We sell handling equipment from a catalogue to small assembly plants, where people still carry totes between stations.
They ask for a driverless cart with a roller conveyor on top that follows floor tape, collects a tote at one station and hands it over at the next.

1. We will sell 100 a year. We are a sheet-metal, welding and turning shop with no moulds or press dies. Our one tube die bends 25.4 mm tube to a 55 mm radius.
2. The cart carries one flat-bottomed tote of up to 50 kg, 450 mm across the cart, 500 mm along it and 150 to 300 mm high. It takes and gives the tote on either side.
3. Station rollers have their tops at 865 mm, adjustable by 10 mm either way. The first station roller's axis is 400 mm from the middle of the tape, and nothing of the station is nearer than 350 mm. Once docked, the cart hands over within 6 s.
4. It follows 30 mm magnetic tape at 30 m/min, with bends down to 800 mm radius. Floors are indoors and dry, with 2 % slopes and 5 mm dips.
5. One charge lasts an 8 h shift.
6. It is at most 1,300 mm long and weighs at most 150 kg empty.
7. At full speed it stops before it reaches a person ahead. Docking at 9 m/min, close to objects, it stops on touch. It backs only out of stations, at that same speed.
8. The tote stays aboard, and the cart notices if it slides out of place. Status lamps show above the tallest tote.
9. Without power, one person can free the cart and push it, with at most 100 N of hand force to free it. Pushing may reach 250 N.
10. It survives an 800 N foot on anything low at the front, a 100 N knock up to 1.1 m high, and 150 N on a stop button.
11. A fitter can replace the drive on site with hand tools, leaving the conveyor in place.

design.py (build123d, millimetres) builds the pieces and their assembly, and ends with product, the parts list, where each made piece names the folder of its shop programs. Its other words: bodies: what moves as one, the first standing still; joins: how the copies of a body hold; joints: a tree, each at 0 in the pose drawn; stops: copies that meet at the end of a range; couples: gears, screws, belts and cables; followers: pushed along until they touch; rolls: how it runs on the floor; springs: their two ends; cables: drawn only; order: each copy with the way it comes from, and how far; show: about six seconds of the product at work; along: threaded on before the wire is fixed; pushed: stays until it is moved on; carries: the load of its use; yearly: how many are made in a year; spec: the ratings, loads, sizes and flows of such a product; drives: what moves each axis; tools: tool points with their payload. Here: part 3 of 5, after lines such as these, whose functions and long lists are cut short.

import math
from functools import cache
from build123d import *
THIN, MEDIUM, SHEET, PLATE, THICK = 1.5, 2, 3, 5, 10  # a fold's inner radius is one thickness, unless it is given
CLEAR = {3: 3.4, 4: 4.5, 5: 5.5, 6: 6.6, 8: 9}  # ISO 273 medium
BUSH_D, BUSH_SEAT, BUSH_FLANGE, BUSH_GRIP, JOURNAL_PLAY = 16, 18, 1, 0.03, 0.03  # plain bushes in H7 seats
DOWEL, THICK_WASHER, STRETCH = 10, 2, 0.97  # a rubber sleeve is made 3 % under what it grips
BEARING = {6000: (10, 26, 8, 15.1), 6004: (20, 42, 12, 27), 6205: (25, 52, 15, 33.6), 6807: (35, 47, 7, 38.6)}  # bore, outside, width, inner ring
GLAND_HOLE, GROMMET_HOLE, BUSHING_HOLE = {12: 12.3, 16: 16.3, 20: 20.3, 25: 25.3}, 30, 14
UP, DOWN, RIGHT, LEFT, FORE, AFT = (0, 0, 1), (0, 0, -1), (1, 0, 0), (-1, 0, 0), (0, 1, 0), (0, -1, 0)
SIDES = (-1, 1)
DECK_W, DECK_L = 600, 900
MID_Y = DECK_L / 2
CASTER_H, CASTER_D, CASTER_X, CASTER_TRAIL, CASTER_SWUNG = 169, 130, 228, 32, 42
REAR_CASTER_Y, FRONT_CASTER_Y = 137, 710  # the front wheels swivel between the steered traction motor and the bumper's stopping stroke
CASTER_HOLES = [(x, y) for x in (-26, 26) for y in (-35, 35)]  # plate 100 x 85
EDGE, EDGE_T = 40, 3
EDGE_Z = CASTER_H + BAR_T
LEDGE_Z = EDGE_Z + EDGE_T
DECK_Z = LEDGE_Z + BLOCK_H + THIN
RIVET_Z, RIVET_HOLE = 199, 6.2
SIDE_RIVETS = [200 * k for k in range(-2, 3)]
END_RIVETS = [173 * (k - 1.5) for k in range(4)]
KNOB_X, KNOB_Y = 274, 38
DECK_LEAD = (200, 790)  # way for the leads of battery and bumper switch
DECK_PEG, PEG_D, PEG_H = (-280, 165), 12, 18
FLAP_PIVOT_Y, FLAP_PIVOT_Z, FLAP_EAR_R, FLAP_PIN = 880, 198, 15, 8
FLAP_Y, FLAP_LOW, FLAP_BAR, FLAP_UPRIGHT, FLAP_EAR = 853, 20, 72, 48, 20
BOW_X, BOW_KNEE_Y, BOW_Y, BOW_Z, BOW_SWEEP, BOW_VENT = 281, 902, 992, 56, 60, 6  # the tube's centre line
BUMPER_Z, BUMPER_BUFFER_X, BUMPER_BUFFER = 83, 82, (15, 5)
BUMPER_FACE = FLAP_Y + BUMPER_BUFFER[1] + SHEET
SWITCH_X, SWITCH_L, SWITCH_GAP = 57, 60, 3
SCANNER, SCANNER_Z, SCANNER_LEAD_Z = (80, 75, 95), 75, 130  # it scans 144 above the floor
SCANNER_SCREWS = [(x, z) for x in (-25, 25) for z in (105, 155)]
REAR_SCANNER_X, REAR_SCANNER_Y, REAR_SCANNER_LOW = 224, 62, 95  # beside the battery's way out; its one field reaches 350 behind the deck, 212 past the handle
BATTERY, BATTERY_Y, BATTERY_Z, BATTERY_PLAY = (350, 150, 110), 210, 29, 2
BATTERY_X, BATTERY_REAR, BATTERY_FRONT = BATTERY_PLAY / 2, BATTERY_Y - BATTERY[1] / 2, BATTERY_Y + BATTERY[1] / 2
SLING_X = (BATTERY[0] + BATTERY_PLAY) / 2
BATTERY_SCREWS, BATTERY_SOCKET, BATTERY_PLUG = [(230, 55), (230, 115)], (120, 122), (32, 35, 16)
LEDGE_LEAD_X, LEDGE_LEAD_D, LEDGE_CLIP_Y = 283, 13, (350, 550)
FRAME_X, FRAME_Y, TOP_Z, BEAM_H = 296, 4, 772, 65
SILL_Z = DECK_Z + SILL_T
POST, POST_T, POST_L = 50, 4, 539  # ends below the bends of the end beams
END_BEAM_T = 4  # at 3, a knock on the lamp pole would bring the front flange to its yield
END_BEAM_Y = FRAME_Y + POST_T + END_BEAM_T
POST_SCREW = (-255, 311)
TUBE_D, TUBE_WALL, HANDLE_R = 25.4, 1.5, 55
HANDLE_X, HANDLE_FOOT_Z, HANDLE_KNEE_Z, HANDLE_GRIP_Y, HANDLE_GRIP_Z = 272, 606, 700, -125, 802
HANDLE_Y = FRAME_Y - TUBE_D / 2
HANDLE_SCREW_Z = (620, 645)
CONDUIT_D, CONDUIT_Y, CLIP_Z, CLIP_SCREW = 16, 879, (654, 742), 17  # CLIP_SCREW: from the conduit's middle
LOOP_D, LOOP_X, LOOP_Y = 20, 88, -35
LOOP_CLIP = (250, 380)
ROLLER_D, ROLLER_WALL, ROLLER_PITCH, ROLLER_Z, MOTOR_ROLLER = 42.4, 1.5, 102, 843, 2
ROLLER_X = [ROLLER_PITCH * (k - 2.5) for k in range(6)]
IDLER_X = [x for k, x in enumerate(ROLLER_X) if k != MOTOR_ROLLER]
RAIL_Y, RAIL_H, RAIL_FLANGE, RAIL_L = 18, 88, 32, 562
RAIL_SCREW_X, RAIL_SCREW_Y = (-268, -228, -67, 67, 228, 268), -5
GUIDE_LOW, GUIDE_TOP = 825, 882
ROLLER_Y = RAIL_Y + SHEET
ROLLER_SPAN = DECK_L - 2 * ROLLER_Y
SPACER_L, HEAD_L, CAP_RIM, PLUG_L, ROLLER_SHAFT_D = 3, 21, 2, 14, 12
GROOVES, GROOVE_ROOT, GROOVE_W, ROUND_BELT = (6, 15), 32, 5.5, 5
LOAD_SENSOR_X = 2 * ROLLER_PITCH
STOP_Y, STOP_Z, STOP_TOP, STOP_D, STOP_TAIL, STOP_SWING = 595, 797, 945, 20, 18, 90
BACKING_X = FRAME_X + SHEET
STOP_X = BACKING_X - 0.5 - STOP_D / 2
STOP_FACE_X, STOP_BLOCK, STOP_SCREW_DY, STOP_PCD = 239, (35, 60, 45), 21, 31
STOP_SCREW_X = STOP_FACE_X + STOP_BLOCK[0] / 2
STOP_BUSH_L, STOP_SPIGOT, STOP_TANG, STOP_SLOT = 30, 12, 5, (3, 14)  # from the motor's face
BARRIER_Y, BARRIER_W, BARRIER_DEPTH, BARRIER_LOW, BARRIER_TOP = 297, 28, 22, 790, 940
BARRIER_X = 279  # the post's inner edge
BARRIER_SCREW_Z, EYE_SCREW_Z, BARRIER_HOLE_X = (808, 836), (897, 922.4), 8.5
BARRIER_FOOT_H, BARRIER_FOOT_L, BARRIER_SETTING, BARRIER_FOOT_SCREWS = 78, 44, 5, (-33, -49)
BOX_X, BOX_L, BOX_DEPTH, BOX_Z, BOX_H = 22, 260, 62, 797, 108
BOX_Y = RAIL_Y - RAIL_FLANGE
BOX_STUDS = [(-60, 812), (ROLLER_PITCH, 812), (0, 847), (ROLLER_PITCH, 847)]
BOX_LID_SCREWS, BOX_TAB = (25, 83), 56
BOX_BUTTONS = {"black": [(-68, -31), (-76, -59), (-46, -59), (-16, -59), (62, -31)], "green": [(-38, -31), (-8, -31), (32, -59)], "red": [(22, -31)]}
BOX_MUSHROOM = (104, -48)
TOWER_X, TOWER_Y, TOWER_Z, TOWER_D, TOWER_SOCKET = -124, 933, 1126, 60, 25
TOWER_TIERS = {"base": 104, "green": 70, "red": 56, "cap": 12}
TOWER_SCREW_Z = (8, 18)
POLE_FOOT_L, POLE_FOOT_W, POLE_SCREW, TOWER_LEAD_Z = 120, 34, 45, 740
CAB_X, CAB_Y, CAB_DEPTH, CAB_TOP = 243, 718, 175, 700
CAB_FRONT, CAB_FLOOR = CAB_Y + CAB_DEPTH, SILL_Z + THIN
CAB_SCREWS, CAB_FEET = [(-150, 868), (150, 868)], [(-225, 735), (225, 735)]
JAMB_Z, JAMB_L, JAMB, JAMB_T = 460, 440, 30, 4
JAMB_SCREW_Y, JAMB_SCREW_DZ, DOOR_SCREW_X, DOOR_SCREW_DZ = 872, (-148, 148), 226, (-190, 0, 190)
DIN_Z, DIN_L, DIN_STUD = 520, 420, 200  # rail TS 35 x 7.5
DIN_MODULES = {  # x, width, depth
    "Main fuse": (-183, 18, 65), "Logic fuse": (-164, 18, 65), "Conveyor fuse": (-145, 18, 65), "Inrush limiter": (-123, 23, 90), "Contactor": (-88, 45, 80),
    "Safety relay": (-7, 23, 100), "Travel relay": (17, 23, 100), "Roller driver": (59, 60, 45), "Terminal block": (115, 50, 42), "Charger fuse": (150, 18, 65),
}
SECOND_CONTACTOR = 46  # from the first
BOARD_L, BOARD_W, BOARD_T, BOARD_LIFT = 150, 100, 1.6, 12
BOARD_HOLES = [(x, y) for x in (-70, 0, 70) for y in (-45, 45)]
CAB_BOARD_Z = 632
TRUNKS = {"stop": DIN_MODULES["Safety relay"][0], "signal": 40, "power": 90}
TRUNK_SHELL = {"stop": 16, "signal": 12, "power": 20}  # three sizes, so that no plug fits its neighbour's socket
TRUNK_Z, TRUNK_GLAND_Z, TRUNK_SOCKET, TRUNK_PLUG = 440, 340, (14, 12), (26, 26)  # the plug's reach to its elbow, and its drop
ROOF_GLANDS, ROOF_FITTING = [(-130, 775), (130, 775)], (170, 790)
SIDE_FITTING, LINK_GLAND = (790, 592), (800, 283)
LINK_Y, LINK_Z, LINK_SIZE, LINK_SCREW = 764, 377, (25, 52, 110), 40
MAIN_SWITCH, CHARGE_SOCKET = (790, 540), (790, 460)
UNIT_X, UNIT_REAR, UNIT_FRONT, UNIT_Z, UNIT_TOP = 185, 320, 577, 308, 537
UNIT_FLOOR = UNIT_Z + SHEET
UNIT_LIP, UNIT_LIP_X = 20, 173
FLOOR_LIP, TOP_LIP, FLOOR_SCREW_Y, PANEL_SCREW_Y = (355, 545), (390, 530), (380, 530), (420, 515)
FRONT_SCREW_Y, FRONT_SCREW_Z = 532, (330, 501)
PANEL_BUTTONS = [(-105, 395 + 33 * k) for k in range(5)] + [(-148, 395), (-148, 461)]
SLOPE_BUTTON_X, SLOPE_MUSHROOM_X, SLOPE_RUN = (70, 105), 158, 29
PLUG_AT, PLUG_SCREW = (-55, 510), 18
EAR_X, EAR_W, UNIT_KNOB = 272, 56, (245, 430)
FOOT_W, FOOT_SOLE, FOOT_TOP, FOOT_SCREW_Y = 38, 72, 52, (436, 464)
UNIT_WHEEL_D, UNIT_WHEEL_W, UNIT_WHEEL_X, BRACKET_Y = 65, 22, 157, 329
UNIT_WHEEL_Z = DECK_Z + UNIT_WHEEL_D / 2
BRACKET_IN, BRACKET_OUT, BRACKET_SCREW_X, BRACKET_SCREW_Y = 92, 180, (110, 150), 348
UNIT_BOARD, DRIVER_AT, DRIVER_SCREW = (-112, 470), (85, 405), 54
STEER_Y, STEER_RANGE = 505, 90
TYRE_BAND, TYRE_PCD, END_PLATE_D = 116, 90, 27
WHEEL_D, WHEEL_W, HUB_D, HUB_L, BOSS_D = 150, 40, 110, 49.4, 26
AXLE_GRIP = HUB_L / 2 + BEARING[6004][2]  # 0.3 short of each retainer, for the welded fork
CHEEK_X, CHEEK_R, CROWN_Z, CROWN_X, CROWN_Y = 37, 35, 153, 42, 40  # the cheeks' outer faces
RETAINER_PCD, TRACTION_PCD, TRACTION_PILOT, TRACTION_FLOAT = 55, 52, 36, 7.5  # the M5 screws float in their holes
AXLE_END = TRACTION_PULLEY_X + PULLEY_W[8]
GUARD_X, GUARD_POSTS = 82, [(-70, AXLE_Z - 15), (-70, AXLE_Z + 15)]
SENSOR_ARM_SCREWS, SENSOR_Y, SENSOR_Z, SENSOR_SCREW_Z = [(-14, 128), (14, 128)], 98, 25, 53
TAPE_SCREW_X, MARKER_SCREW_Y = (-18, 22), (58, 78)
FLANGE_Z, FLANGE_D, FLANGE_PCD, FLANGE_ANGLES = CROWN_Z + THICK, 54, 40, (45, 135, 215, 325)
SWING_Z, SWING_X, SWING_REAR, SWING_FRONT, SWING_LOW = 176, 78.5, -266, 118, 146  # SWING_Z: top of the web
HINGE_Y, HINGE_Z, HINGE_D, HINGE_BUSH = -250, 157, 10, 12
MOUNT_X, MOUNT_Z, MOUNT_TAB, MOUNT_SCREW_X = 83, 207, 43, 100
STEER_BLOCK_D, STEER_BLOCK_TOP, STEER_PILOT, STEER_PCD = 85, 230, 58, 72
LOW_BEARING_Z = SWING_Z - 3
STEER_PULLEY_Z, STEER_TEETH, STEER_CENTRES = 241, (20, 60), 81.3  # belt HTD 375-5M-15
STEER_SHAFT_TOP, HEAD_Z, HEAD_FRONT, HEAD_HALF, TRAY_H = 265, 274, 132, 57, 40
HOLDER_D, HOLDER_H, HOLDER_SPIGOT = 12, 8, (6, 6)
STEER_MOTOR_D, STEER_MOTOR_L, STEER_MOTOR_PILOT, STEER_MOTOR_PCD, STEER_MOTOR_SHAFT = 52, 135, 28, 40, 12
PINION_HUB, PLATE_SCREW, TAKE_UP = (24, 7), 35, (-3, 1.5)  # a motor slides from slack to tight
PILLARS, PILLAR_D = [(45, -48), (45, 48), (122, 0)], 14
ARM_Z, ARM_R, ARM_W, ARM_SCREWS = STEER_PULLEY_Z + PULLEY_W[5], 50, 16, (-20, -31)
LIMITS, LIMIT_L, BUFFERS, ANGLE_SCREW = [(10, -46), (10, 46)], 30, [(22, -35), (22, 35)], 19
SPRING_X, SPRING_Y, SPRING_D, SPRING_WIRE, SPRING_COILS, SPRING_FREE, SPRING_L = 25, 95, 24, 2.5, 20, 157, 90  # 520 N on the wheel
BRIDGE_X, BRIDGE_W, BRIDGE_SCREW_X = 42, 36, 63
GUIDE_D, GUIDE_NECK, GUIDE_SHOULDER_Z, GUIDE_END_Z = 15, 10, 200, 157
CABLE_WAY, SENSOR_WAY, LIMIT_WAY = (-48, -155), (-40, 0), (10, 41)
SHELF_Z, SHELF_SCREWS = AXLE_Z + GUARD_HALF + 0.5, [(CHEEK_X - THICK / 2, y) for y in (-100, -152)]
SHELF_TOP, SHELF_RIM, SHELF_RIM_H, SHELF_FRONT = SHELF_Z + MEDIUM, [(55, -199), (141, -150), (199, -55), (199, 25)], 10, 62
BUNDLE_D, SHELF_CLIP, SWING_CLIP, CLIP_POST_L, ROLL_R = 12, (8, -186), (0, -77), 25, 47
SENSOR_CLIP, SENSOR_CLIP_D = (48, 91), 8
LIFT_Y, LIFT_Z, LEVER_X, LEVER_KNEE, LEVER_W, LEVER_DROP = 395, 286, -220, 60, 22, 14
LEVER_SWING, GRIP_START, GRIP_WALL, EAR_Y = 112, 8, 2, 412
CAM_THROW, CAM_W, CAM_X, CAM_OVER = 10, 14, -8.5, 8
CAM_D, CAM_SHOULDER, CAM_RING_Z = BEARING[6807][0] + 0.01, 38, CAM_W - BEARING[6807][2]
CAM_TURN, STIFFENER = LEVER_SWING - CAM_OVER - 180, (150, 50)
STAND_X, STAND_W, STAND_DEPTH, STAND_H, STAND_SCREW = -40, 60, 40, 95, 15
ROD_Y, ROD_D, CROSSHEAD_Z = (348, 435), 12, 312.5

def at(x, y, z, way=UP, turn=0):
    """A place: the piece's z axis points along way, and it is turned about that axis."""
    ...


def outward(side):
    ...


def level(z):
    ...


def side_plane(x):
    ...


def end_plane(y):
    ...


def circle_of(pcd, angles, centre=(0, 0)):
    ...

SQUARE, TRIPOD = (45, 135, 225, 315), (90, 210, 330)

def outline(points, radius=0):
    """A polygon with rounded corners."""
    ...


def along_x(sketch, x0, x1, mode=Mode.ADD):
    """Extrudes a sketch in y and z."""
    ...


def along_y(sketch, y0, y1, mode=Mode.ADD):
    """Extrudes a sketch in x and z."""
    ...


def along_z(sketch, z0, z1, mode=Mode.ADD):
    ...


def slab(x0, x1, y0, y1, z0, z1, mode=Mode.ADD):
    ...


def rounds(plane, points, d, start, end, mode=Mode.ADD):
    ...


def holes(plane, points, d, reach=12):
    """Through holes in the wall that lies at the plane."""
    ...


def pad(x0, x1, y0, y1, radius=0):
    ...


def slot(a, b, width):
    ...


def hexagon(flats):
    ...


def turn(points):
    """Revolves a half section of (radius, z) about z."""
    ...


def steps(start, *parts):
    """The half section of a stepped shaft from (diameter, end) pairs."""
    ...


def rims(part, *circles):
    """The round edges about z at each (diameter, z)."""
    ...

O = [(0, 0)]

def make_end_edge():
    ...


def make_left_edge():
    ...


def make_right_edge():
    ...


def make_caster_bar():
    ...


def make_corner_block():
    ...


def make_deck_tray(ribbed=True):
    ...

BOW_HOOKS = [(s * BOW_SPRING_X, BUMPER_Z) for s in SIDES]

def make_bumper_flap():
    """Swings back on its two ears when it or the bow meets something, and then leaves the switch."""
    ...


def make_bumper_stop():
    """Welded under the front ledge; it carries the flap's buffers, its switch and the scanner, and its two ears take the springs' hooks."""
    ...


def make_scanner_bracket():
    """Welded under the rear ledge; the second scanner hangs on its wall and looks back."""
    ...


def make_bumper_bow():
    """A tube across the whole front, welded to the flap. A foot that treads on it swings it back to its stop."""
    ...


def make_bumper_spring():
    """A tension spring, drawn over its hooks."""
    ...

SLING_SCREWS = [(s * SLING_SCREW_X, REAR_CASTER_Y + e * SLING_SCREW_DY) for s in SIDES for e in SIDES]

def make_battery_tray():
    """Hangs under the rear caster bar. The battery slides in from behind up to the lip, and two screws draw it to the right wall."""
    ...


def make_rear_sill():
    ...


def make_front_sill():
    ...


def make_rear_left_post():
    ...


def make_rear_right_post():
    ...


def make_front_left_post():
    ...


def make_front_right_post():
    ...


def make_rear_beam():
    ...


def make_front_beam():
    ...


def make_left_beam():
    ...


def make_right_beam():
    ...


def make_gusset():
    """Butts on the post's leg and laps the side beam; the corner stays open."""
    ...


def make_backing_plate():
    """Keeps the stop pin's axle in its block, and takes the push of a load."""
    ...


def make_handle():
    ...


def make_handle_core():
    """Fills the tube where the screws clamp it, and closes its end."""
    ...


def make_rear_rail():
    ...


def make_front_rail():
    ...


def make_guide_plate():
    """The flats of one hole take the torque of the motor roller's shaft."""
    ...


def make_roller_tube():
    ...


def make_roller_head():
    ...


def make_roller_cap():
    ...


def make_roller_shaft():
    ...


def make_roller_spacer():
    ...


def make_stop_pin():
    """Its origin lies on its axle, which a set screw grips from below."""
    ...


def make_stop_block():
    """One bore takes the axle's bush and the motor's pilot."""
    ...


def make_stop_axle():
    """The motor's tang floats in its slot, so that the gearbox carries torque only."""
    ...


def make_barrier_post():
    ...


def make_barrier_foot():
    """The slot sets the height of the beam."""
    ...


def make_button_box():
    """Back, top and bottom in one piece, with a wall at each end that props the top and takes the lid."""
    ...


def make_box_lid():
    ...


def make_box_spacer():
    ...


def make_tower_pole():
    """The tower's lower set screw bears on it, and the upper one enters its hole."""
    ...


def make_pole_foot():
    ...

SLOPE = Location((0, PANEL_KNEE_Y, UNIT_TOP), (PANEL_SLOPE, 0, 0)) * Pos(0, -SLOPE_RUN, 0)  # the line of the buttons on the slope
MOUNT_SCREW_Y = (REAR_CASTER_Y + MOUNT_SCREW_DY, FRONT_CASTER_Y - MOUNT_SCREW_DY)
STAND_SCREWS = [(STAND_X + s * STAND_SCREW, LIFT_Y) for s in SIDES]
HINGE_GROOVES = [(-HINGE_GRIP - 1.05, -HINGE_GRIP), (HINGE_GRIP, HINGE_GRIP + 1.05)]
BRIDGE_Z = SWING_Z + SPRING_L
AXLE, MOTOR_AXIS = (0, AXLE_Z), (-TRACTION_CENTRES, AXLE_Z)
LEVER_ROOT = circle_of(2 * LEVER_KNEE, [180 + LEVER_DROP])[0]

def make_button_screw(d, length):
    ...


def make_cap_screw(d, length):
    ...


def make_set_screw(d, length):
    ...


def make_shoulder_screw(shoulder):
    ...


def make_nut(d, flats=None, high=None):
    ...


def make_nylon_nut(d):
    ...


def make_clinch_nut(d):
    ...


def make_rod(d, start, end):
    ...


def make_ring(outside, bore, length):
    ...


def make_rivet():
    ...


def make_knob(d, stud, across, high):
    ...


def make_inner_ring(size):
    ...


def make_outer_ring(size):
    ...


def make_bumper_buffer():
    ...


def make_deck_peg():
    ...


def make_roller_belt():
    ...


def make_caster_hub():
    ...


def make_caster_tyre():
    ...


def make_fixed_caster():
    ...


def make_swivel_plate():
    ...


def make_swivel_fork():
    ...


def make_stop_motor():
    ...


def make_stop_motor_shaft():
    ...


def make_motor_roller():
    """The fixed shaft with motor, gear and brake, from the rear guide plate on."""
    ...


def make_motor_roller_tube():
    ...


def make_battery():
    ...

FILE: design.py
def make_battery_plug():
    wide, long, high = BATTERY_PLUG
    with BuildPart() as p:
        along_y(pad(-wide / 2, wide / 2, -high / 2, high / 2, 2), -long, 0)
    return p.part


def make_trunk_socket(name):
    shell = TRUNK_SHELL[name]
    return panel_body(shell, TRUNK_SOCKET[0], shell + 6, TRUNK_SOCKET[1])


def make_trunk_plug(name):
    """Angled, with its lead leaving downward."""
    shell, (reach, drop) = TRUNK_SHELL[name], TRUNK_PLUG
    with BuildPart() as p:
        rounds(end_plane(0), O, shell + 8, -reach - shell / 2 - 4, 0)
        rounds(Plane.XY, [(0, reach)], shell + 2, -drop, 0)
    return p.part


def make_trunk_nut(name):
    return make_nut(TRUNK_SHELL[name], TRUNK_SHELL[name] + 4, 3)


def make_din_rail():
    with BuildPart() as p:
        along_x(outline([(0, -13.5), (0, 13.5), (6.5, 13.5), (6.5, 17.5), (7.5, 17.5), (7.5, 12.5), (1, 12.5), (1, -12.5), (7.5, -12.5), (7.5, -17.5), (6.5, -17.5), (6.5, -13.5)]), -DIN_L / 2, DIN_L / 2)
        holes(end_plane(0), [(s * DIN_STUD, 0) for s in SIDES], CLEAR[4])
    return p.part


def make_din_module(name):
    _, wide, deep = DIN_MODULES[name]
    with BuildPart() as p:
        along_x(outline([(3, -42), (0.6 * deep, -42), (0.6 * deep, -23), (deep, -23), (deep, 23), (0.6 * deep, 23), (0.6 * deep, 42), (3, 42),
                         (3, 15), (6.5, 15), (6.5, 17.5), (7.5, 17.5), (7.5, -17.5), (6.5, -17.5), (6.5, -15), (3, -15)]), -wide / 2, wide / 2)
    return p.part


def make_traction_driver():
    with BuildPart() as p:
        along_z(pad(-DRIVER_SCREW - 6, DRIVER_SCREW + 6, -35, 35, 3), 0, 3)
        slab(-46, 46, -35, 35, 3, 38)
        holes(Plane.XY, [(s * DRIVER_SCREW, 0) for s in SIDES], CLEAR[4])
    return p.part


def panel_body(d, depth, bezel, high):
    with BuildPart() as p:
        turn(steps(-depth, (d - 1, -10), (d, 0), (bezel, high)))
        chamfer(rims(p, (bezel, high)), 1)
    return p.part


@cache
def make_button():
    return panel_body(16, 30, 21, 5)


@cache
def make_button_cap(d=17, low=5, high=10):
    with BuildPart() as p:
        turn(steps(low, (d, high)))
        fillet(rims(p, (d, high)), d / 7)
    return p.part


@cache
def make_selector(d=16, depth=30, bezel=21):
    with BuildPart() as p:
        add(panel_body(d, depth, bezel, 7))
        along_z(pad(-3, 3, 1 - bezel / 2, bezel / 2 - 1, 2), 7, 17)
    return p.part


@cache
def make_mushroom_body():
    return panel_body(22, 42, 31, 4)


def make_charging_socket():
    with BuildPart() as p:
        add(panel_body(22, 30, 30, 8))
        holes(level(8), circle_of(9, TRIPOD), 3)
    return p.part


@cache
def make_gland(d, bore):
    flats, body, high = {12: (15, 16.7, 22), 16: (19, 21.2, 25), 20: (26, 23, 17), 25: (30, 27, 17)}[d]
    with BuildPart() as p:
        turn(steps(-8, (d, 5.5), (body, high)))
        chamfer(rims(p, (body, high)), 1.2)
        along_z(hexagon(flats), 0, 3.5)
        holes(Plane.XY, O, bore, high)
    return p.part


@cache
def make_grommet(hole, wall):
    with BuildPart() as p:
        turn(steps(-wall - 1.5, (hole + 1.6, -wall), (hole, 0), (hole + 4, 2)))
        holes(Plane.XY, O, hole - 6)
    return p.part


@cache
def make_conduit_clip(d):
    r = d / 2 + 2.5
    with BuildPart() as p:
        rounds(side_plane(0), [(0, r)], 2 * r, -6, 6)
        slab(-6, 6, -CLIP_SCREW - 6, 0, 0, 2.5)
        holes(side_plane(0), [(0, r)], d + 0.4)
        holes(Plane.XY, [(0, -CLIP_SCREW)], CLEAR[4])
    return p.part


def bayonet():
    """The collar by which each tier of the tower locks into the next."""
    with BuildPart() as p:
        turn(steps(0, (TOWER_D - 12, 3), (TOWER_D - 8, 5)))
    return p.part


def make_tower_base():
    with BuildPart() as p:
        turn(steps(0, (TOWER_D - 2, TOWER_TIERS["base"])))
        add(Pos(0, 0, TOWER_TIERS["base"]) * bayonet())
        chamfer(rims(p, (TOWER_D - 2, 0)), 4)
        holes(Plane.XY, O, TUBE_D + 0.2, TOWER_SOCKET)
        holes(Plane.XY, O, 14, 60)
        rounds(end_plane(0), [(0, z) for z in TOWER_SCREW_Z], 5, -TOWER_D, 0, Mode.SUBTRACT)
    return p.part


def make_tower_lens(tier):
    with BuildPart() as p:
        turn(steps(0, (TOWER_D, TOWER_TIERS[tier])))
        chamfer(p.edges().filter_by(GeomType.CIRCLE), 1)
        add(Pos(0, 0, TOWER_TIERS[tier]) * bayonet())
        add(bayonet(), mode=Mode.SUBTRACT)
        rounds(Plane.XY, O, TOWER_D - 6, 5, TOWER_TIERS[tier] - 3, Mode.SUBTRACT)
    return p.part


def make_tower_cap():
    with BuildPart() as p:
        add(make_button_cap(TOWER_D - 1, 0, TOWER_TIERS["cap"]))
        add(bayonet(), mode=Mode.SUBTRACT)
    return p.part


def sensor_case(x0, x1, y0, y1, z0, z1, plane, points, thread):
    with BuildPart() as p:
        slab(x0, x1, y0, y1, z0, z1)
        fillet(p.edges().filter_by(Axis.Z), 2)
        holes(plane, points, thread, 8)
    return p.part


def make_tape_sensor():
    return sensor_case(-75, 75, 0, 24, 0, 38, end_plane(0), [(x, SENSOR_SCREW_Z - SENSOR_Z) for x in TAPE_SCREW_X], 4)


def make_marker_sensor():
    return sensor_case(-24, 0, MARKER_SCREW_Y[0] - 8, MARKER_SCREW_Y[1] + 8, 0, 38, side_plane(0), [(y, SENSOR_SCREW_Z - SENSOR_Z) for y in MARKER_SCREW_Y], 4)


def make_optical_link():
    x, y, z = LINK_SIZE
    return sensor_case(-x, 0, -y / 2, y / 2, -z / 2, z / 2, side_plane(0), [(0, s * LINK_SCREW) for s in SIDES], 4)


def make_link_plug():
    return sensor_case(-22, 22, -27, 27, 0, 50, Plane.XY, [(0, s * PLUG_SCREW) for s in SIDES], 4)


@cache
def make_barrier_eye():
    z0, z1 = EYE_SCREW_Z
    return sensor_case(1, 18, -11, 0, -4, z1 - z0 + 4, end_plane(0), [(BARRIER_HOLE_X, z - z0) for z in EYE_SCREW_Z], 3)


SCANNER_THREADS = [(x, z - SCANNER_Z) for x, z in SCANNER_SCREWS]


def make_obstacle_sensor():
    """A laser scanner: base, conical window, cap and the back wall by which it hangs."""
    (wide, deep, high), window = SCANNER, (53, 85)
    with BuildPart() as p:
        along_z(pad(-wide / 2, wide / 2, 0, deep, 4), 0, window[0])
        slab(-wide / 2 + 4, wide / 2 - 4, 0, 11, 0, high)
        with Locations((0, deep / 2 + 2, window[0])):
            Cone(27, 33, window[1] - window[0], align=(Align.CENTER, Align.CENTER, Align.MIN))
        rounds(Plane.XY, [(0, deep / 2 + 2)], 70, window[1], high)
        holes(end_plane(0), SCANNER_THREADS, 5, 8)
        holes(end_plane(0), [(0, SCANNER_LEAD_Z - SCANNER_Z)], 22, 3)
    return p.part


@cache
def make_load_sensor():
    with BuildPart() as p:
        turn(steps(-20, (12, 0), (17, 4), (12, 32)))
    return p.part


def make_angle_sensor():
    with BuildPart() as p:
        turn(steps(STEER_SHAFT_TOP + HOLDER_H + 1 - HEAD_Z - PLATE, (16, 0), (27, 10)))
        along_z(slot((0, -ANGLE_SCREW), (0, ANGLE_SCREW), 10), 0, 3)
        holes(Plane.XY, [(0, s * ANGLE_SCREW) for s in SIDES], CLEAR[3])
    return p.part


@cache
def make_buffer():
    with BuildPart() as p:
        turn(steps(-PLATE, (5, 0), (14, 12)))
    return p.part


def make_clip_post():
    with BuildPart() as p:
        along_z(hexagon(7), 0, CLIP_POST_L)
        rounds(Plane.XY, O, 4, -6, 0)
        holes(level(CLIP_POST_L), O, 4, 8)
    return p.part


@cache
def make_guard_post():
    with BuildPart() as p:
        along_z(hexagon(8), 0, GUARD_X - CHEEK_X)
        rounds(Plane.XY, O, 5, -8, 0)
        holes(level(GUARD_X - CHEEK_X), O, 5, 10)
    return p.part


# ================================================================ places
FRAME_HALF_Y = MID_Y - FRAME_Y
DRIVE = Pos(0, STEER_Y, 0)
HEAD_TOP, STEER_BASE_TOP = HEAD_Z + PLATE, STEER_BLOCK_TOP + SHEET
LEVER = at(LEVER_X, LIFT_Y, LIFT_Z, RIGHT, -90) * Pos(-LEVER_ROOT[0], -LEVER_ROOT[1], 0)
CASTERS = [Pos(s * CASTER_X, REAR_CASTER_Y, 0) for s in SIDES]
SWIVELS = [Pos(s * CASTER_X, FRONT_CASTER_Y, 0) for s in SIDES]
FORKS = [SWIVELS[0] * Rot(0, 0, CASTER_SWUNG), SWIVELS[1]]
IDLERS = [at(x, ROLLER_Y, ROLLER_Z, FORE) for x in IDLER_X]
STOPS = [at(s * STOP_FACE_X, STOP_Y, 0, UP, 90 - 90 * s) for s in SIDES]
STOP_MOTORS = [p * at(0, 0, STOP_Z, RIGHT, 180) for p in STOPS]
BARRIERS = [at(s * BARRIER_X, BARRIER_Y, 0, UP, 90 - 90 * s) for s in SIDES]
UNIT = Pos(0, UNIT_REAR, UNIT_Z)
TRACTION_MOTOR = DRIVE * at(CHEEK_X - THICK, *MOTOR_AXIS, RIGHT)
STEERING_MOTOR = DRIVE * at(STEER_CENTRES, 0, HEAD_Z, DOWN)
STEERING_PINION = DRIVE * Pos(STEER_CENTRES, 0, STEER_PULLEY_Z)
BOX_TOP, FLAP_SIDE, CAB_INSIDE = BOX_Z + BOX_H, DECK_W / 2, CAB_X - THIN


def on_axle(x, way=RIGHT):
    return DRIVE * at(x, *AXLE, way)


def on_cam(x):
    return at(x, LIFT_Y, LIFT_Z, RIGHT, CAM_TURN)


CAM_RING = on_cam(CAM_X + CAM_RING_Z) * Pos(CAM_THROW, 0, 0)

def behind(places, depth=THIN):
    """The places of the nuts on the far side of a wall."""
    return [p * at(0, 0, -depth, DOWN) for p in places]


def box_buttons(*colours):
    return [at(x, y, BOX_TOP) for c in colours for x, y in BOX_BUTTONS[c]]


AT = {
    # trolley
    "End edge": [at(0, 0, EDGE_Z), at(0, DECK_L, EDGE_Z, UP, 180)],
    "Caster bar": [at(0, REAR_CASTER_Y, CASTER_H), at(0, FRONT_CASTER_Y, CASTER_H, UP, 180)],
    "Corner block": [at(s * KNOB_X, y, LEDGE_Z) for y in (KNOB_Y, DECK_L - KNOB_Y) for s in SIDES],
    "Deck rivet": [at(s * DECK_W / 2, MID_Y + y, RIVET_Z, outward(s)) for s in SIDES for y in SIDE_RIVETS] + [at(x, y, RIVET_Z, way) for y, way in ((0, AFT), (DECK_L, FORE)) for x in END_RIVETS],
    "Fixed caster": CASTERS, "Swivel caster plate": SWIVELS, "Swivel caster fork": FORKS,
    "Caster hub": [p * at(0, 0, CASTER_D / 2, RIGHT) for p in CASTERS] + [p * at(0, -CASTER_TRAIL, CASTER_D / 2, RIGHT) for p in FORKS],
    "Caster screw, thread lock": [p * at(x, y, CASTER_H - 4, DOWN) for p in CASTERS + SWIVELS for x, y in CASTER_HOLES],
    "Bumper pivot, thread lock": [at(s * FLAP_SIDE, FLAP_PIVOT_Y, FLAP_PIVOT_Z, outward(s)) for s in SIDES],
    "Deck peg": [at(*DECK_PEG, DECK_Z)],
    "Bumper buffer": [at(s * BUMPER_BUFFER_X, BUMPER_FACE - SHEET, BUMPER_Z, AFT) for s in SIDES], "Bumper spring": [at(x, FLAP_Y, z, FORE) for x, z in BOW_HOOKS],
    "Obstacle sensor": [at(0, BUMPER_FACE, SCANNER_Z), at(REAR_SCANNER_X, REAR_SCANNER_Y, SCANNER_Z, UP, 180)],
    "Obstacle sensor screw, thread lock": [at(x, BUMPER_FACE - SHEET, z, AFT) for x, z in SCANNER_SCREWS] + [at(REAR_SCANNER_X + x, REAR_SCANNER_Y + SHEET, z, FORE) for x, z in SCANNER_SCREWS],
    "Scanner grommet": [at(0, BUMPER_FACE - SHEET, SCANNER_LEAD_Z, AFT), at(REAR_SCANNER_X, REAR_SCANNER_Y + SHEET, SCANNER_LEAD_Z, FORE)],
    "Battery tray screw, thread lock": [at(x, y, CASTER_H - SHEET, DOWN) for x, y in SLING_SCREWS],
    "Battery screw, thread lock": [at(SLING_X + SHEET, y, z, RIGHT) for y, z in BATTERY_SCREWS],
    "Ledge clip": [at(LEDGE_LEAD_X, y, LEDGE_Z, UP, -90) for y in LEDGE_CLIP_Y],
    # upper frame
    "Post screw, thread lock": [at(POST_SCREW[0], DECK_L - FRAME_Y - POST_T, POST_SCREW[1], AFT)],
    "Gusset": [at(s * (FRAME_X - SHEET / 2), MID_Y + e * (FRAME_HALF_Y - POST), TOP_Z - BEAM_H, UP, 90 + 90 * e) for e in SIDES for s in SIDES],
    "Backing plate": [at(s * (BACKING_X + SHEET / 2), STOP_Y, TOP_Z) for s in SIDES],
    "Frame knob": [at(s * KNOB_X, y, SILL_Z) for y in (KNOB_Y, DECK_L - KNOB_Y) for s in SIDES],
    "Handle screw, thread lock": [at(s * HANDLE_X, FRAME_Y - TUBE_D, z, AFT) for s in SIDES for z in HANDLE_SCREW_Z],
    "Handle core": [at(s * HANDLE_X, HANDLE_Y, HANDLE_FOOT_Z, UP, 90) for s in SIDES],
    "Conduit clip": [at(-x, CONDUIT_Y, z, LEFT) for x, z in zip((FRAME_X, BACKING_X), CLIP_Z)],
    "Loop clip": [at(*LOOP_CLIP, TOP_Z - SHEET, DOWN, 90)],
    # conveyor
    "Guide plate": [at(0, y, GUIDE_LOW) for y in (RAIL_Y, DECK_L - ROLLER_Y)],
    "Rail screw, thread lock": [at(x, y, TOP_Z - END_BEAM_T, DOWN) for y in (RAIL_SCREW_Y, DECK_L - RAIL_SCREW_Y) for x in RAIL_SCREW_X],
    "Roller tube": [p * Pos(0, 0, SPACER_L + HEAD_L) for p in IDLERS],
    "Roller head": [p * Pos(0, 0, SPACER_L) for p in IDLERS],
    "Roller cap": [p * at(0, 0, ROLLER_SPAN - SPACER_L, DOWN) for p in IDLERS],
    "Roller shaft": IDLERS,
    "Roller spacer": [p * q for p in IDLERS for q in (at(0, 0, 0), at(0, 0, ROLLER_SPAN, DOWN))],
    "Roller screw, thread lock": [at(x, RAIL_Y - SHEET, ROLLER_Z, AFT) for x in ROLLER_X] + [at(x, DECK_L - RAIL_Y + SHEET, ROLLER_Z, FORE) for x in IDLER_X],
    "Motor roller nut": [at(ROLLER_X[MOTOR_ROLLER], DECK_L - RAIL_Y + SHEET, ROLLER_Z, FORE)],
    "Roller belt": [at(x, ROLLER_Y + SPACER_L + GROOVES[k % 2], ROLLER_Z, FORE) for k, x in enumerate(ROLLER_X[:-1])],
    "Load sensor": [at(s * LOAD_SENSOR_X, MID_Y, TOP_Z) for s in SIDES],
    # stops and barrier
    "Stop block": [p * Pos(0, 0, TOP_Z) for p in STOPS], "Stop motor": STOP_MOTORS, "Stop motor shaft": STOP_MOTORS, "Stop axle": STOP_MOTORS,
    "Stop bush": [p * Pos(0, 0, STOP_BLOCK[0] - STOP_BUSH_L) for p in STOP_MOTORS],
    "Stop motor screw, thread lock": [p * Pos(x, y, STOP_BLOCK[0]) for p in STOP_MOTORS for x, y in circle_of(STOP_PCD, SQUARE)],
    "Stop pin": [p * Pos(STOP_X - STOP_FACE_X, 0, STOP_Z) for p in STOPS],
    "Stop set screw, thread lock": [at(s * STOP_X, STOP_Y, STOP_Z - STOP_TAIL + 0.01, DOWN) for s in SIDES],
    "Stop block screw, thread lock": [at(s * STOP_SCREW_X, STOP_Y + e * STOP_SCREW_DY, TOP_Z - SHEET, DOWN) for s in SIDES for e in SIDES],
    "Barrier post": [p * Pos(0, 0, BARRIER_LOW) for p in BARRIERS],
    "Barrier foot": [p * Pos(0, 0, TOP_Z) for p in BARRIERS],
    "Barrier eye": [p * Pos(0, BARRIER_W / 2 - MEDIUM, EYE_SCREW_Z[0]) for p in BARRIERS],
    "Barrier eye screw": [p * at(BARRIER_HOLE_X, BARRIER_W / 2, z, FORE) for p in BARRIERS for z in EYE_SCREW_Z],
    "Barrier post screw, thread lock": [p * at(BARRIER_HOLE_X, BARRIER_W / 2 + PLATE, z, FORE) for p in BARRIERS for z in BARRIER_SCREW_Z],
    "Barrier foot screw, thread lock": [p * at(BARRIER_HOLE_X, -y, TOP_Z - SHEET, DOWN) for p in BARRIERS for y in BARRIER_FOOT_SCREWS],
    # button box and tower
    "Box spacer": [at(x, BOX_Y, z, FORE) for x, z in BOX_STUDS],
    "Box stud": [at(x, RAIL_Y, z, AFT) for x, z in BOX_STUDS],
    "Box nut": [at(x, BOX_Y - THIN, z, AFT) for x, z in BOX_STUDS],
    "Lid screw, thread lock": [at(BOX_X + s * BOX_L / 2, BOX_Y - 12, BOX_Z + z, outward(s)) for s in SIDES for z in BOX_LID_SCREWS],
    "Box button": box_buttons("black", "green", "red"), "Black cap": box_buttons("black"), "Green cap": box_buttons("green"), "Red cap": box_buttons("red"),
    "Emergency stop button": [at(*BOX_MUSHROOM, BOX_TOP), SLOPE * Pos(SLOPE_MUSHROOM_X, 0, 0)],
    "Loop fitting": [at(LOOP_X, LOOP_Y, BOX_Z, DOWN), at(*ROOF_FITTING, CAB_TOP)],
    "Tower set screw": [at(TOWER_X, TOWER_Y + TUBE_D / 2 + 12 - sunk, TOWER_Z + z, FORE) for z, sunk in zip(TOWER_SCREW_Z, (0, 2.5))],
    "Pole screw": [at(TOWER_X + s * POLE_SCREW, TOWER_Y, TOP_Z + PLATE) for s in SIDES],
    # cabinet
    "Door jamb": [at(CAB_INSIDE, CAB_FRONT, JAMB_Z, UP, 180), at(-CAB_INSIDE, CAB_FRONT, JAMB_Z, DOWN)],
    "Jamb screw, thread lock": [at(s * CAB_X, JAMB_SCREW_Y, JAMB_Z + z, outward(s)) for s in SIDES for z in JAMB_SCREW_DZ],
    "Door screw, thread lock": [at(s * DOOR_SCREW_X, CAB_FRONT + THIN, JAMB_Z + z, FORE) for s in SIDES for z in DOOR_SCREW_DZ],
    "Cabinet foot": [at(x, y, DECK_Z) for x, y in CAB_FEET], "Cabinet foot screw, thread lock": [at(x, y, CAB_FLOOR) for x, y in CAB_FEET],
    "Cabinet screw, thread lock": [at(x, y, CAB_FLOOR) for x, y in CAB_SCREWS],
    "Rail stud": [at(s * DIN_STUD, CAB_Y, DIN_Z, FORE) for s in SIDES],
    "Stud nut, thread lock": [at(s * DIN_STUD, CAB_Y + THIN + 1, DIN_Z, FORE) for s in SIDES],
    "Control board": [at(*UNIT_BOARD, UNIT_Z + BOARD_LIFT, UP, 90), at(0, CAB_Y + BOARD_LIFT, CAB_BOARD_Z, FORE)],
    "Trunk gland": [at(x, CAB_Y, TRUNK_GLAND_Z, AFT) for x in TRUNKS.values()],
    **{f"{name.title()} trunk socket": [at(x, UNIT_FRONT, TRUNK_Z, FORE)] for name, x in TRUNKS.items()},
    **{f"{name.title()} trunk plug": [at(x, UNIT_FRONT + TRUNK_SOCKET[1], TRUNK_Z)] for name, x in TRUNKS.items()},
    "Contactor": [at(DIN_MODULES["Contactor"][0] + x, CAB_Y + THIN, DIN_Z) for x in (0, SECOND_CONTACTOR)],
    "Lead gland": [at(x, y, CAB_TOP) for x, y in ROOF_GLANDS],
    "Floor grommet": [at(*DECK_LEAD, z) for z in (DECK_Z, CAB_FLOOR)],
    "Beam grommet": [at(TOWER_X, DECK_L - END_BEAM_Y, TOWER_LEAD_Z, AFT)], "Pole grommet": [at(TOWER_X, TOWER_Y, TOP_Z - END_BEAM_T, DOWN)],
    "Unit grommet": [DRIVE * at(*way, UNIT_FLOOR) for way in (CABLE_WAY, SENSOR_WAY, LIMIT_WAY)], "Channel grommet": [DRIVE * at(*CABLE_WAY, MOUNT_Z)],
    "Fork gland": [DRIVE * at(*CABLE_WAY, SWING_Z)],
    "Conduit fitting": [at(-CAB_X, *SIDE_FITTING, LEFT)], "Link gland": [at(-CAB_X, *LINK_GLAND, LEFT)],
    "Main switch": [at(CAB_X, *MAIN_SWITCH, RIGHT)], "Charging socket": [at(CAB_X, *CHARGE_SOCKET, RIGHT)],
    "Link screw": [at(-CAB_INSIDE, LINK_Y, LINK_Z + s * LINK_SCREW, RIGHT) for s in SIDES],
    # middle unit
    "Unit foot": [at(s * UNIT_KNOB[0], EAR_Y, DECK_Z) for s in SIDES],
    "Foot screw, thread lock": [at(s * UNIT_KNOB[0], y, DECK_Z - THIN, DOWN) for s in SIDES for y in FOOT_SCREW_Y],
    "Unit knob": [at(s * UNIT_KNOB[0], UNIT_KNOB[1], UNIT_FLOOR) for s in SIDES],
    "Bracket screw, thread lock": [at(s * x, BRACKET_SCREW_Y, UNIT_Z - SHEET, DOWN) for s in SIDES for x in BRACKET_SCREW_X],
    "Unit wheel": [at(s * UNIT_WHEEL_X, BRACKET_Y + SHEET + 0.2, UNIT_WHEEL_Z, FORE) for s in SIDES],
    "Unit wheel axle": [at(s * UNIT_WHEEL_X, BRACKET_Y + SHEET, UNIT_WHEEL_Z, FORE) for s in SIDES],
    "Shell screw, thread lock": [at(s * UNIT_LIP_X, y, UNIT_Z, DOWN) for s in SIDES for y in FLOOR_SCREW_Y],
    "Panel screw, thread lock": [at(s * UNIT_LIP_X, y, UNIT_TOP) for s in SIDES for y in PANEL_SCREW_Y],
    **{name: [at(s * UNIT_X, FRONT_SCREW_Y, z, outward(s)) for s in SIDES] for name, z in zip(("Front screw, thread lock", "Brow screw, thread lock"), FRONT_SCREW_Z)},
    "Panel selector": [at(x, y, UNIT_TOP) for x, y in PANEL_BUTTONS] + [SLOPE * Pos(x, 0, 0) for x in SLOPE_BUTTON_X],
    "Plug screw": [at(PLUG_AT[0], PLUG_AT[1] + s * PLUG_SCREW, UNIT_TOP - THIN, DOWN) for s in SIDES],
    "Driver screw, thread lock": [at(DRIVER_AT[0] + s * DRIVER_SCREW, DRIVER_AT[1], UNIT_FLOOR + 3) for s in SIDES],
    # suspension and lift
    "Mounting screw, thread lock": [at(s * MOUNT_SCREW_X, y, CASTER_H - SHEET, DOWN) for s in SIDES for y in MOUNT_SCREW_Y],
    "Hinge bush": [DRIVE * at(s * SWING_X, HINGE_Y, HINGE_Z, outward(s)) for s in SIDES],
    "Hinge clip": [DRIVE * at(x, HINGE_Y, HINGE_Z, RIGHT, 180) for x, _ in HINGE_GROOVES],
    "Wheel spring": [DRIVE * at(s * SPRING_X, SPRING_Y, SWING_Z) for s in SIDES],
    "Guide pin": [DRIVE * at(s * SPRING_X, SPRING_Y, GUIDE_END_Z) for s in SIDES],
    "Guide pin screw, thread lock": [DRIVE * at(s * SPRING_X, SPRING_Y, BRIDGE_Z + SHEET) for s in SIDES],
    "Bridge screw, thread lock": [DRIVE * at(s * BRIDGE_SCREW_X, SPRING_Y, MOUNT_Z + SHEET) for s in SIDES],
    "Droop washer": [DRIVE * at(s * SPRING_X, SPRING_Y, GUIDE_END_Z, DOWN) for s in SIDES],
    "Droop screw, thread lock": [DRIVE * at(s * SPRING_X, SPRING_Y, GUIDE_END_Z - 1.6, DOWN) for s in SIDES],
    "Stand screw, thread lock": [at(x, y, MOUNT_Z - SHEET - THICK, DOWN) for x, y in STAND_SCREWS],
    "Lift bush": [at(STAND_X + s * STAND_W / 2, LIFT_Y, LIFT_Z, outward(s)) for s in SIDES],
    "Tie rod": [at(0, y, SWING_Z) for y in ROD_Y],
    "Tie rod screw, thread lock": [at(0, y, SWING_Z - PLATE, DOWN) for y in ROD_Y],
    "Crosshead screw, thread lock": [at(0, y, CROSSHEAD_Z + THICK) for y in ROD_Y],
    # fork
    "Flange screw, thread lock": [DRIVE * at(x, y, CROWN_Z, DOWN) for x, y in circle_of(FLANGE_PCD, FLANGE_ANGLES)],
    "Axle bearing inner ring": [on_axle(s * HUB_L / 2, outward(s)) for s in SIDES],
    "Bearing retainer": [DRIVE * Pos(x, *AXLE) for x in (-CHEEK_X - SHEET, CHEEK_X)],
    "Retainer screw, thread lock": [DRIVE * at(s * (CHEEK_X + SHEET), y, z, outward(s)) for s in SIDES for y, z in circle_of(RETAINER_PCD, TRIPOD, AXLE)],
    "Axle end plate": [on_axle(-AXLE_GRIP, LEFT), on_axle(AXLE_END)],
    "Axle screw, thread lock": [on_axle(-AXLE_GRIP - PLATE, LEFT), on_axle(AXLE_END + PLATE)],
    "Tyre ring screw, thread lock": [on_axle(WHEEL_W / 2 + SHEET) * Pos(x, y, 0) for x, y in circle_of(TYRE_PCD, SQUARE)],
    "Traction motor washer": [DRIVE * at(CHEEK_X, y, z, RIGHT) for y, z in circle_of(TRACTION_PCD, SQUARE, MOTOR_AXIS)],
    "Guard post": [DRIVE * at(CHEEK_X, y, z, RIGHT) for y, z in GUARD_POSTS],
    "Guard screw, thread lock": [DRIVE * at(GUARD_X + THIN, y, z, RIGHT) for y, z in GUARD_POSTS],
    "Shelf screw, thread lock": [DRIVE * at(x, y, SHELF_TOP) for x, y in SHELF_SCREWS],
    "Bundle clip": [DRIVE * at(*SHELF_CLIP, SHELF_TOP, UP, 180), DRIVE * at(*SWING_CLIP, SWING_Z - PLATE - CLIP_POST_L, DOWN, 180)],
    "Clip post, thread lock": [DRIVE * at(SWING_CLIP[0], SWING_CLIP[1] - CLIP_SCREW, SWING_Z - PLATE, DOWN)],
    "Sensor clip": [DRIVE * at(-CHEEK_X - SHEET, *SENSOR_CLIP, LEFT, 90)],
    "Sensor arm screw, thread lock": [DRIVE * at(-CHEEK_X - SHEET, y, z, LEFT) for y, z in SENSOR_ARM_SCREWS],
    "Floor sensor screw": [DRIVE * at(x, SENSOR_Y - SHEET, SENSOR_SCREW_Z, AFT) for x in TAPE_SCREW_X] + [DRIVE * at(-CHEEK_X, y, SENSOR_SCREW_Z, RIGHT) for y in MARKER_SCREW_Y],
    # steering
    "Steering bearing inner ring": [DRIVE * at(0, 0, LOW_BEARING_Z + BEARING[6205][2], DOWN), DRIVE * at(0, 0, STEER_BLOCK_TOP - BEARING[6205][2])],
    "Block screw, thread lock": [DRIVE * at(x, y, SWING_Z - PLATE, DOWN) for x, y in circle_of(STEER_PCD, SQUARE)],
    "Steering base screw, thread lock": [DRIVE * at(x, y, STEER_BASE_TOP) for x, y in circle_of(STEER_PCD, SQUARE)],
    "Steering pillar": [DRIVE * at(x, y, STEER_BASE_TOP) for x, y in PILLARS],
    "Pillar screw, thread lock": [DRIVE * at(x, y, STEER_BLOCK_TOP, DOWN) for x, y in PILLARS],
    "Steering head screw, thread lock": [DRIVE * at(x, y, HEAD_TOP) for x, y in PILLARS],
    "Steering motor screw, thread lock": [STEERING_MOTOR * Pos(x, y, PLATE) for x, y in circle_of(STEER_MOTOR_PCD, SQUARE)],
    "Motor plate screw, thread lock": [DRIVE * at(STEER_CENTRES, s * PLATE_SCREW, HEAD_TOP) for s in SIDES],
    "Steering arm screw, thread lock": [DRIVE * at(x, 0, ARM_Z + PLATE) for x in ARM_SCREWS],
    "Angle sensor screw": [DRIVE * at(0, s * ANGLE_SCREW, HEAD_TOP + 3) for s in SIDES],
    "Steering limit switch": [DRIVE * at(x, y, ARM_Z + PLATE + 1) for x, y in LIMITS],
    "Limit switch nut": [DRIVE * at(x, y, HEAD_TOP) for x, y in LIMITS],
    "Steering buffer": [DRIVE * at(x, y, HEAD_Z, DOWN) for x, y in BUFFERS],
}
AT |= {
    "Caster tyre": AT["Caster hub"], "Mushroom head": AT["Emergency stop button"],
    "Axle bearing outer ring": AT["Axle bearing inner ring"], "Steering bearing outer ring": AT["Steering bearing inner ring"],
    "Roller bearing inner ring": [p * Pos(0, 0, SPACER_L) for p in AT["Roller spacer"]],
    "Roller bearing outer ring": [p * Pos(0, 0, SPACER_L) for p in AT["Roller spacer"]],
    **{name: [p * Pos(0, -CLIP_SCREW, 2.5)] for name, p in zip(("Lower clip screw", "Upper clip screw", "Loop clip screw"), AT["Conduit clip"] + AT["Loop clip"])},
    "Loop clip nut": behind([p * Pos(0, -CLIP_SCREW, 0) for p in AT["Loop clip"]], SHEET),
    "Traction motor screw, thread lock": [p * Pos(0, 0, THICK_WASHER) for p in AT["Traction motor washer"]],
    "Ledge clip screw, thread lock": [p * Pos(0, -CLIP_SCREW, 2.5) for p in AT["Ledge clip"]],
    "Pivot weld nut": behind(AT["Bumper pivot, thread lock"], EDGE_T), "Handle nut": behind(AT["Handle screw, thread lock"], TUBE_D + POST_T), "Pole nut": behind(AT["Pole screw"], PLATE + END_BEAM_T),
    "Deck clinch nut": behind(AT["Cabinet foot"] + AT["Deck peg"]), "Foot clinch nut": behind(AT["Unit knob"], SHEET + PLATE), "Bridge clinch nut": behind(AT["Bridge screw, thread lock"], 2 * SHEET),
    "Bracket clinch nut": behind(AT["Bracket screw, thread lock"], 2 * SHEET), "Driver clinch nut": behind(AT["Driver screw, thread lock"], 3 + SHEET),
    "Lead gland nut": behind(AT["Lead gland"]), "Fork gland nut": behind(AT["Fork gland"], PLATE),
    **{f"{name} screw, thread lock": [p * Pos(0, -CLIP_SCREW, 2.5) for p in AT[name]] for name in ("Bundle clip", "Sensor clip")},
    "Bundle clip nut": behind([AT["Bundle clip"][0] * Pos(0, -CLIP_SCREW, 0)], MEDIUM),
    "Rail nut": behind(AT["Rail screw, thread lock"], END_BEAM_T + SHEET), "Foot nut": behind(AT["Foot screw, thread lock"], THIN + PLATE),
    "Unit wheel nut, thread lock": behind(AT["Unit wheel axle"], SHEET), "Load sensor nut": behind(AT["Load sensor"], SHEET),
    "Barrier clinch nut": behind(AT["Barrier post screw, thread lock"], PLATE + MEDIUM), "Lid clinch nut": behind(AT["Lid screw, thread lock"], 2 * THIN),
    "Shell clinch nut": behind(AT["Shell screw, thread lock"], SHEET + THIN) + behind(AT["Panel screw, thread lock"], 2 * THIN), "Front clinch nut": behind(AT["Front screw, thread lock"] + AT["Brow screw, thread lock"], 2 * THIN),
    "Box button nut": behind(AT["Box button"]), "Selector nut": behind(AT["Panel selector"]),
    "Mushroom nut": behind(AT["Emergency stop button"]), "Switch nut": behind(AT["Main switch"] + AT["Charging socket"]),
    "Loop fitting nut": behind(AT["Loop fitting"]), "Conduit fitting nut": behind(AT["Conduit fitting"]),
    "Trunk gland nut": behind(AT["Trunk gland"]), "Link gland nut": behind(AT["Link gland"]),
    **{f"{name.title()} trunk nut": behind(AT[f"{name.title()} trunk socket"]) for name in TRUNKS},
    "Board standoff": [p * Pos(x, y, -BOARD_LIFT) for p in AT["Control board"] for x, y in BOARD_HOLES],
    "Board screw": [p * Pos(x, y, BOARD_T) for p in AT["Control board"] for x, y in BOARD_HOLES],
}
TIER_Z = {name: TOWER_Z + sum(list(TOWER_TIERS.values())[:k]) for k, name in enumerate(TOWER_TIERS)}


def each(name, piece):
    return [place * piece for place in AT[name]]


def on_rail(name):
    return at(DIN_MODULES[name][0], CAB_Y + THIN, DIN_Z) * make_din_module(name)


if __name__ == "__main__":
    assembly = Compound(children=[
        at(-DECK_W / 2, MID_Y, EDGE_Z, UP, -90) * make_left_edge(),  # Left edge-1
        at(DECK_W / 2, MID_Y, EDGE_Z, UP, 90) * make_right_edge(),  # Right edge-1
        *each("End edge", make_end_edge()),  # End edge
        *each("Caster bar", make_caster_bar()),  # Caster bar
        *each("Corner block", make_corner_block()),  # Corner block
        at(0, FLAP_Y, 0) * make_bumper_stop(),  # Bumper stop-1
        at(REAR_SCANNER_X, 0, 0) * make_scanner_bracket(),  # Scanner bracket-1
        at(0, MID_Y, DECK_Z) * make_deck_tray(),  # Deck tray-1
        *each("Deck clinch nut", make_clinch_nut(6)),  # Deck clinch nut
        *each("Deck rivet", make_rivet()),  # Deck rivet
        *each("Deck peg", make_deck_peg()),  # Deck peg
        *each("Fixed caster", make_fixed_caster()),  # Fixed caster
        *each("Swivel caster plate", make_swivel_plate()),  # Swivel caster plate
        *each("Swivel caster fork", make_swivel_fork()),  # Swivel caster fork
        *each("Caster hub", make_caster_hub()),  # Caster hub
        *each("Caster tyre", make_caster_tyre()),  # Caster tyre
        *each("Caster screw, thread lock", make_button_screw(8, 12)),  # Caster screw, thread lock
        at(0, FLAP_Y, 0) * make_bumper_flap(),  # Bumper flap-1
        *each("Bumper pivot, thread lock", make_shoulder_screw(5)),  # Bumper pivot, thread lock
        *each("Pivot weld nut", make_nut(6, 11, 5)),  # Pivot weld nut
        at(0, FLAP_Y, BOW_Z) * make_bumper_bow(),  # Bumper bow-1
        *each("Bumper spring", make_bumper_spring()),  # Bumper spring
        *each("Bumper buffer", make_bumper_buffer()),  # Bumper buffer
        at(SWITCH_X, FLAP_Y + SWITCH_GAP, BUMPER_Z, FORE) * make_rod(12, 0, SWITCH_L),  # Bumper switch-1
        at(SWITCH_X, BUMPER_FACE, BUMPER_Z, FORE) * make_nut(12),  # Bumper switch nut-1
        *each("Obstacle sensor", make_obstacle_sensor()),  # Obstacle sensor
        *each("Obstacle sensor screw, thread lock", make_button_screw(5, 10)),  # Obstacle sensor screw, thread lock
        *each("Scanner grommet", make_grommet(BUSHING_HOLE, SHEET)),  # Scanner grommet
        at(0, 0, 0) * make_battery_tray(),  # Battery tray-1
        *each("Battery tray screw, thread lock", make_button_screw(6, 12)),  # Battery tray screw, thread lock
        at(BATTERY_X, BATTERY_Y, BATTERY_Z) * make_battery(),  # Battery-1
        *each("Battery screw, thread lock", make_button_screw(6, 12)),  # Battery screw, thread lock
        at(BATTERY_SOCKET[0], BATTERY_REAR, BATTERY_SOCKET[1]) * make_battery_plug(),  # Battery plug-1
        *each("Ledge clip", make_conduit_clip(LEDGE_LEAD_D)),  # Ledge clip
        *each("Ledge clip screw, thread lock", make_button_screw(4, 6)),  # Ledge clip screw, thread lock

        at(0, FRAME_Y, DECK_Z) * make_rear_sill(),  # Rear sill-1
        at(0, DECK_L - FRAME_Y, DECK_Z, UP, 180) * make_front_sill(),  # Front sill-1
        at(-FRAME_X, FRAME_Y, SILL_Z) * make_rear_left_post(),  # Rear left post-1
        at(FRAME_X, FRAME_Y, SILL_Z, UP, 90) * make_rear_right_post(),  # Rear right post-1
        at(FRAME_X, DECK_L - FRAME_Y, SILL_Z, UP, 180) * make_front_right_post(),  # Front right post-1
        at(-FRAME_X, DECK_L - FRAME_Y, SILL_Z, UP, -90) * make_front_left_post(),  # Front left post-1
        *each("Post screw, thread lock", make_button_screw(6, 6)),  # Post screw, thread lock
        at(0, END_BEAM_Y, TOP_Z) * make_rear_beam(),  # Rear beam-1
        at(0, DECK_L - END_BEAM_Y, TOP_Z, UP, 180) * make_front_beam(),  # Front beam-1
        at(-BACKING_X, MID_Y, TOP_Z) * make_left_beam(),  # Left beam-1
        at(BACKING_X, MID_Y, TOP_Z) * make_right_beam(),  # Right beam-1
        *each("Gusset", make_gusset()),  # Gusset
        *each("Backing plate", make_backing_plate()),  # Backing plate
        *each("Frame knob", make_knob(8, 20, 30, 25)),  # Frame knob
        at(0, HANDLE_Y, HANDLE_FOOT_Z) * make_handle(),  # Handle-1
        *each("Handle screw, thread lock", make_button_screw(6, 35)),  # Handle screw, thread lock
        *each("Handle nut", make_nut(6)),  # Handle nut
        *each("Handle core", make_handle_core()),  # Handle core
        *each("Conduit clip", make_conduit_clip(CONDUIT_D)),  # Conduit clip
        *each("Loop clip", make_conduit_clip(LOOP_D)),  # Loop clip
        *each("Lower clip screw", make_button_screw(4, 8)),  # Lower clip screw
        *each("Upper clip screw", make_button_screw(4, 10)),  # Upper clip screw
        *each("Loop clip screw", make_button_screw(4, 12)),  # Loop clip screw
        *each("Loop clip nut", make_nylon_nut(4)),  # Loop clip nut

        at(0, RAIL_Y, TOP_Z) * make_rear_rail(),  # Rear rail-1
        at(0, DECK_L - RAIL_Y, TOP_Z, UP, 180) * make_front_rail(),  # Front rail-1
        *each("Guide plate", make_guide_plate()),  # Guide plate
        *each("Rail screw, thread lock", make_button_screw(6, 14)),  # Rail screw, thread lock
        *each("Rail nut", make_nut(6)),  # Rail nut
        *each("Roller tube", make_roller_tube()),  # Roller tube
        *each("Roller head", make_roller_head()),  # Roller head
        *each("Roller cap", make_roller_cap()),  # Roller cap
        *each("Roller shaft", make_roller_shaft()),  # Roller shaft

        *each("Roller spacer", make_roller_spacer()),  # Roller spacer
        *each("Roller bearing inner ring", make_inner_ring(6000)),  # Roller bearing inner ring
        *each("Roller bearing outer ring", make_outer_ring(6000)),  # Roller bearing outer ring
        *each("Roller screw, thread lock", make_cap_screw(6, 16)),  # Roller screw, thread lock
        at(ROLLER_X[MOTOR_ROLLER], ROLLER_Y, ROLLER_Z, FORE) * make_motor_roller(),  # Motor roller-1
        at(ROLLER_X[MOTOR_ROLLER], ROLLER_Y, ROLLER_Z, FORE) * make_motor_roller_tube(),  # Motor roller tube-1
        *each("Motor roller nut", make_nut(12)),  # Motor roller nut
        *each("Roller belt", make_roller_belt()),  # Roller belt
        *each("Load sensor", make_load_sensor()),  # Load sensor
        *each("Load sensor nut", make_nut(12)),  # Load sensor nut

        *each("Stop block", make_stop_block()),  # Stop block
        *each("Stop bush", make_ring(BUSH_SEAT + BUSH_GRIP, BUSH_D, STOP_BUSH_L)),  # Stop bush
        *each("Stop axle", make_stop_axle()),  # Stop axle
        *each("Stop motor", make_stop_motor()),  # Stop motor
        *each("Stop motor shaft", make_stop_motor_shaft()),  # Stop motor shaft
        *each("Stop motor screw, thread lock", make_cap_screw(3, 40)),  # Stop motor screw, thread lock
        *each("Stop pin", make_stop_pin()),  # Stop pin
        *each("Stop set screw, thread lock", make_set_screw(6, 12)),  # Stop set screw, thread lock
        *each("Stop block screw, thread lock", make_button_screw(6, 12)),  # Stop block screw, thread lock
        *each("Barrier post", make_barrier_post()),  # Barrier post
        *each("Barrier foot", make_barrier_foot()),  # Barrier foot
        *each("Barrier clinch nut", make_clinch_nut(5)),  # Barrier clinch nut
        *each("Barrier eye", make_barrier_eye()),  # Barrier eye
        *each("Barrier eye screw", make_button_screw(3, 8)),  # Barrier eye screw
        *each("Barrier post screw, thread lock", make_button_screw(5, 10)),  # Barrier post screw, thread lock
        *each("Barrier foot screw, thread lock", make_button_screw(5, 8)),  # Barrier foot screw, thread lock

        at(BOX_X, BOX_Y, BOX_Z) * make_button_box(),  # Button box-1
        at(BOX_X, BOX_Y, BOX_Z) * make_box_lid(),  # Box lid-1
        *each("Box spacer", make_box_spacer()),  # Box spacer
        *each("Box stud", make_rod(5, 0, 40)),  # Box stud
        *each("Box nut", make_nylon_nut(5)),  # Box nut
        *each("Lid screw, thread lock", make_button_screw(4, 8)),  # Lid screw, thread lock
        *each("Lid clinch nut", make_clinch_nut(4)),  # Lid clinch nut
        *each("Box button", make_button()),  # Box button
        *each("Black cap", make_button_cap()),  # Black cap
        *each("Green cap", make_button_cap()),  # Green cap
        *each("Red cap", make_button_cap()),  # Red cap
        *each("Box button nut", make_nut(16, 19, 3)),  # Box button nut
        *each("Emergency stop button", make_mushroom_body()),  # Emergency stop button
        *each("Mushroom head", make_button_cap(37, 4, 28)),  # Mushroom head
        *each("Mushroom nut", make_nut(22, 27, 4)),  # Mushroom nut
        *each("Loop fitting", make_gland(25, LOOP_D + 0.4)),  # Loop fitting
        *each("Loop fitting nut", make_nut(25, 30, 5)),  # Loop fitting nut
        at(TOWER_X, TOWER_Y, TOP_Z) * make_pole_foot(),  # Pole foot-1
        at(TOWER_X, TOWER_Y, TOP_Z + PLATE) * make_tower_pole(),  # Tower pole-1
        *each("Pole screw", make_button_screw(6, 20)),  # Pole screw
        *each("Pole nut", make_nylon_nut(6)),  # Pole nut
        at(TOWER_X, TOWER_Y, TIER_Z["base"]) * make_tower_base(),  # Tower base-1
        at(TOWER_X, TOWER_Y, TIER_Z["green"]) * make_tower_lens("green"),  # Tower green lamp-1
        at(TOWER_X, TOWER_Y, TIER_Z["red"]) * make_tower_lens("red"),  # Tower red lamp-1
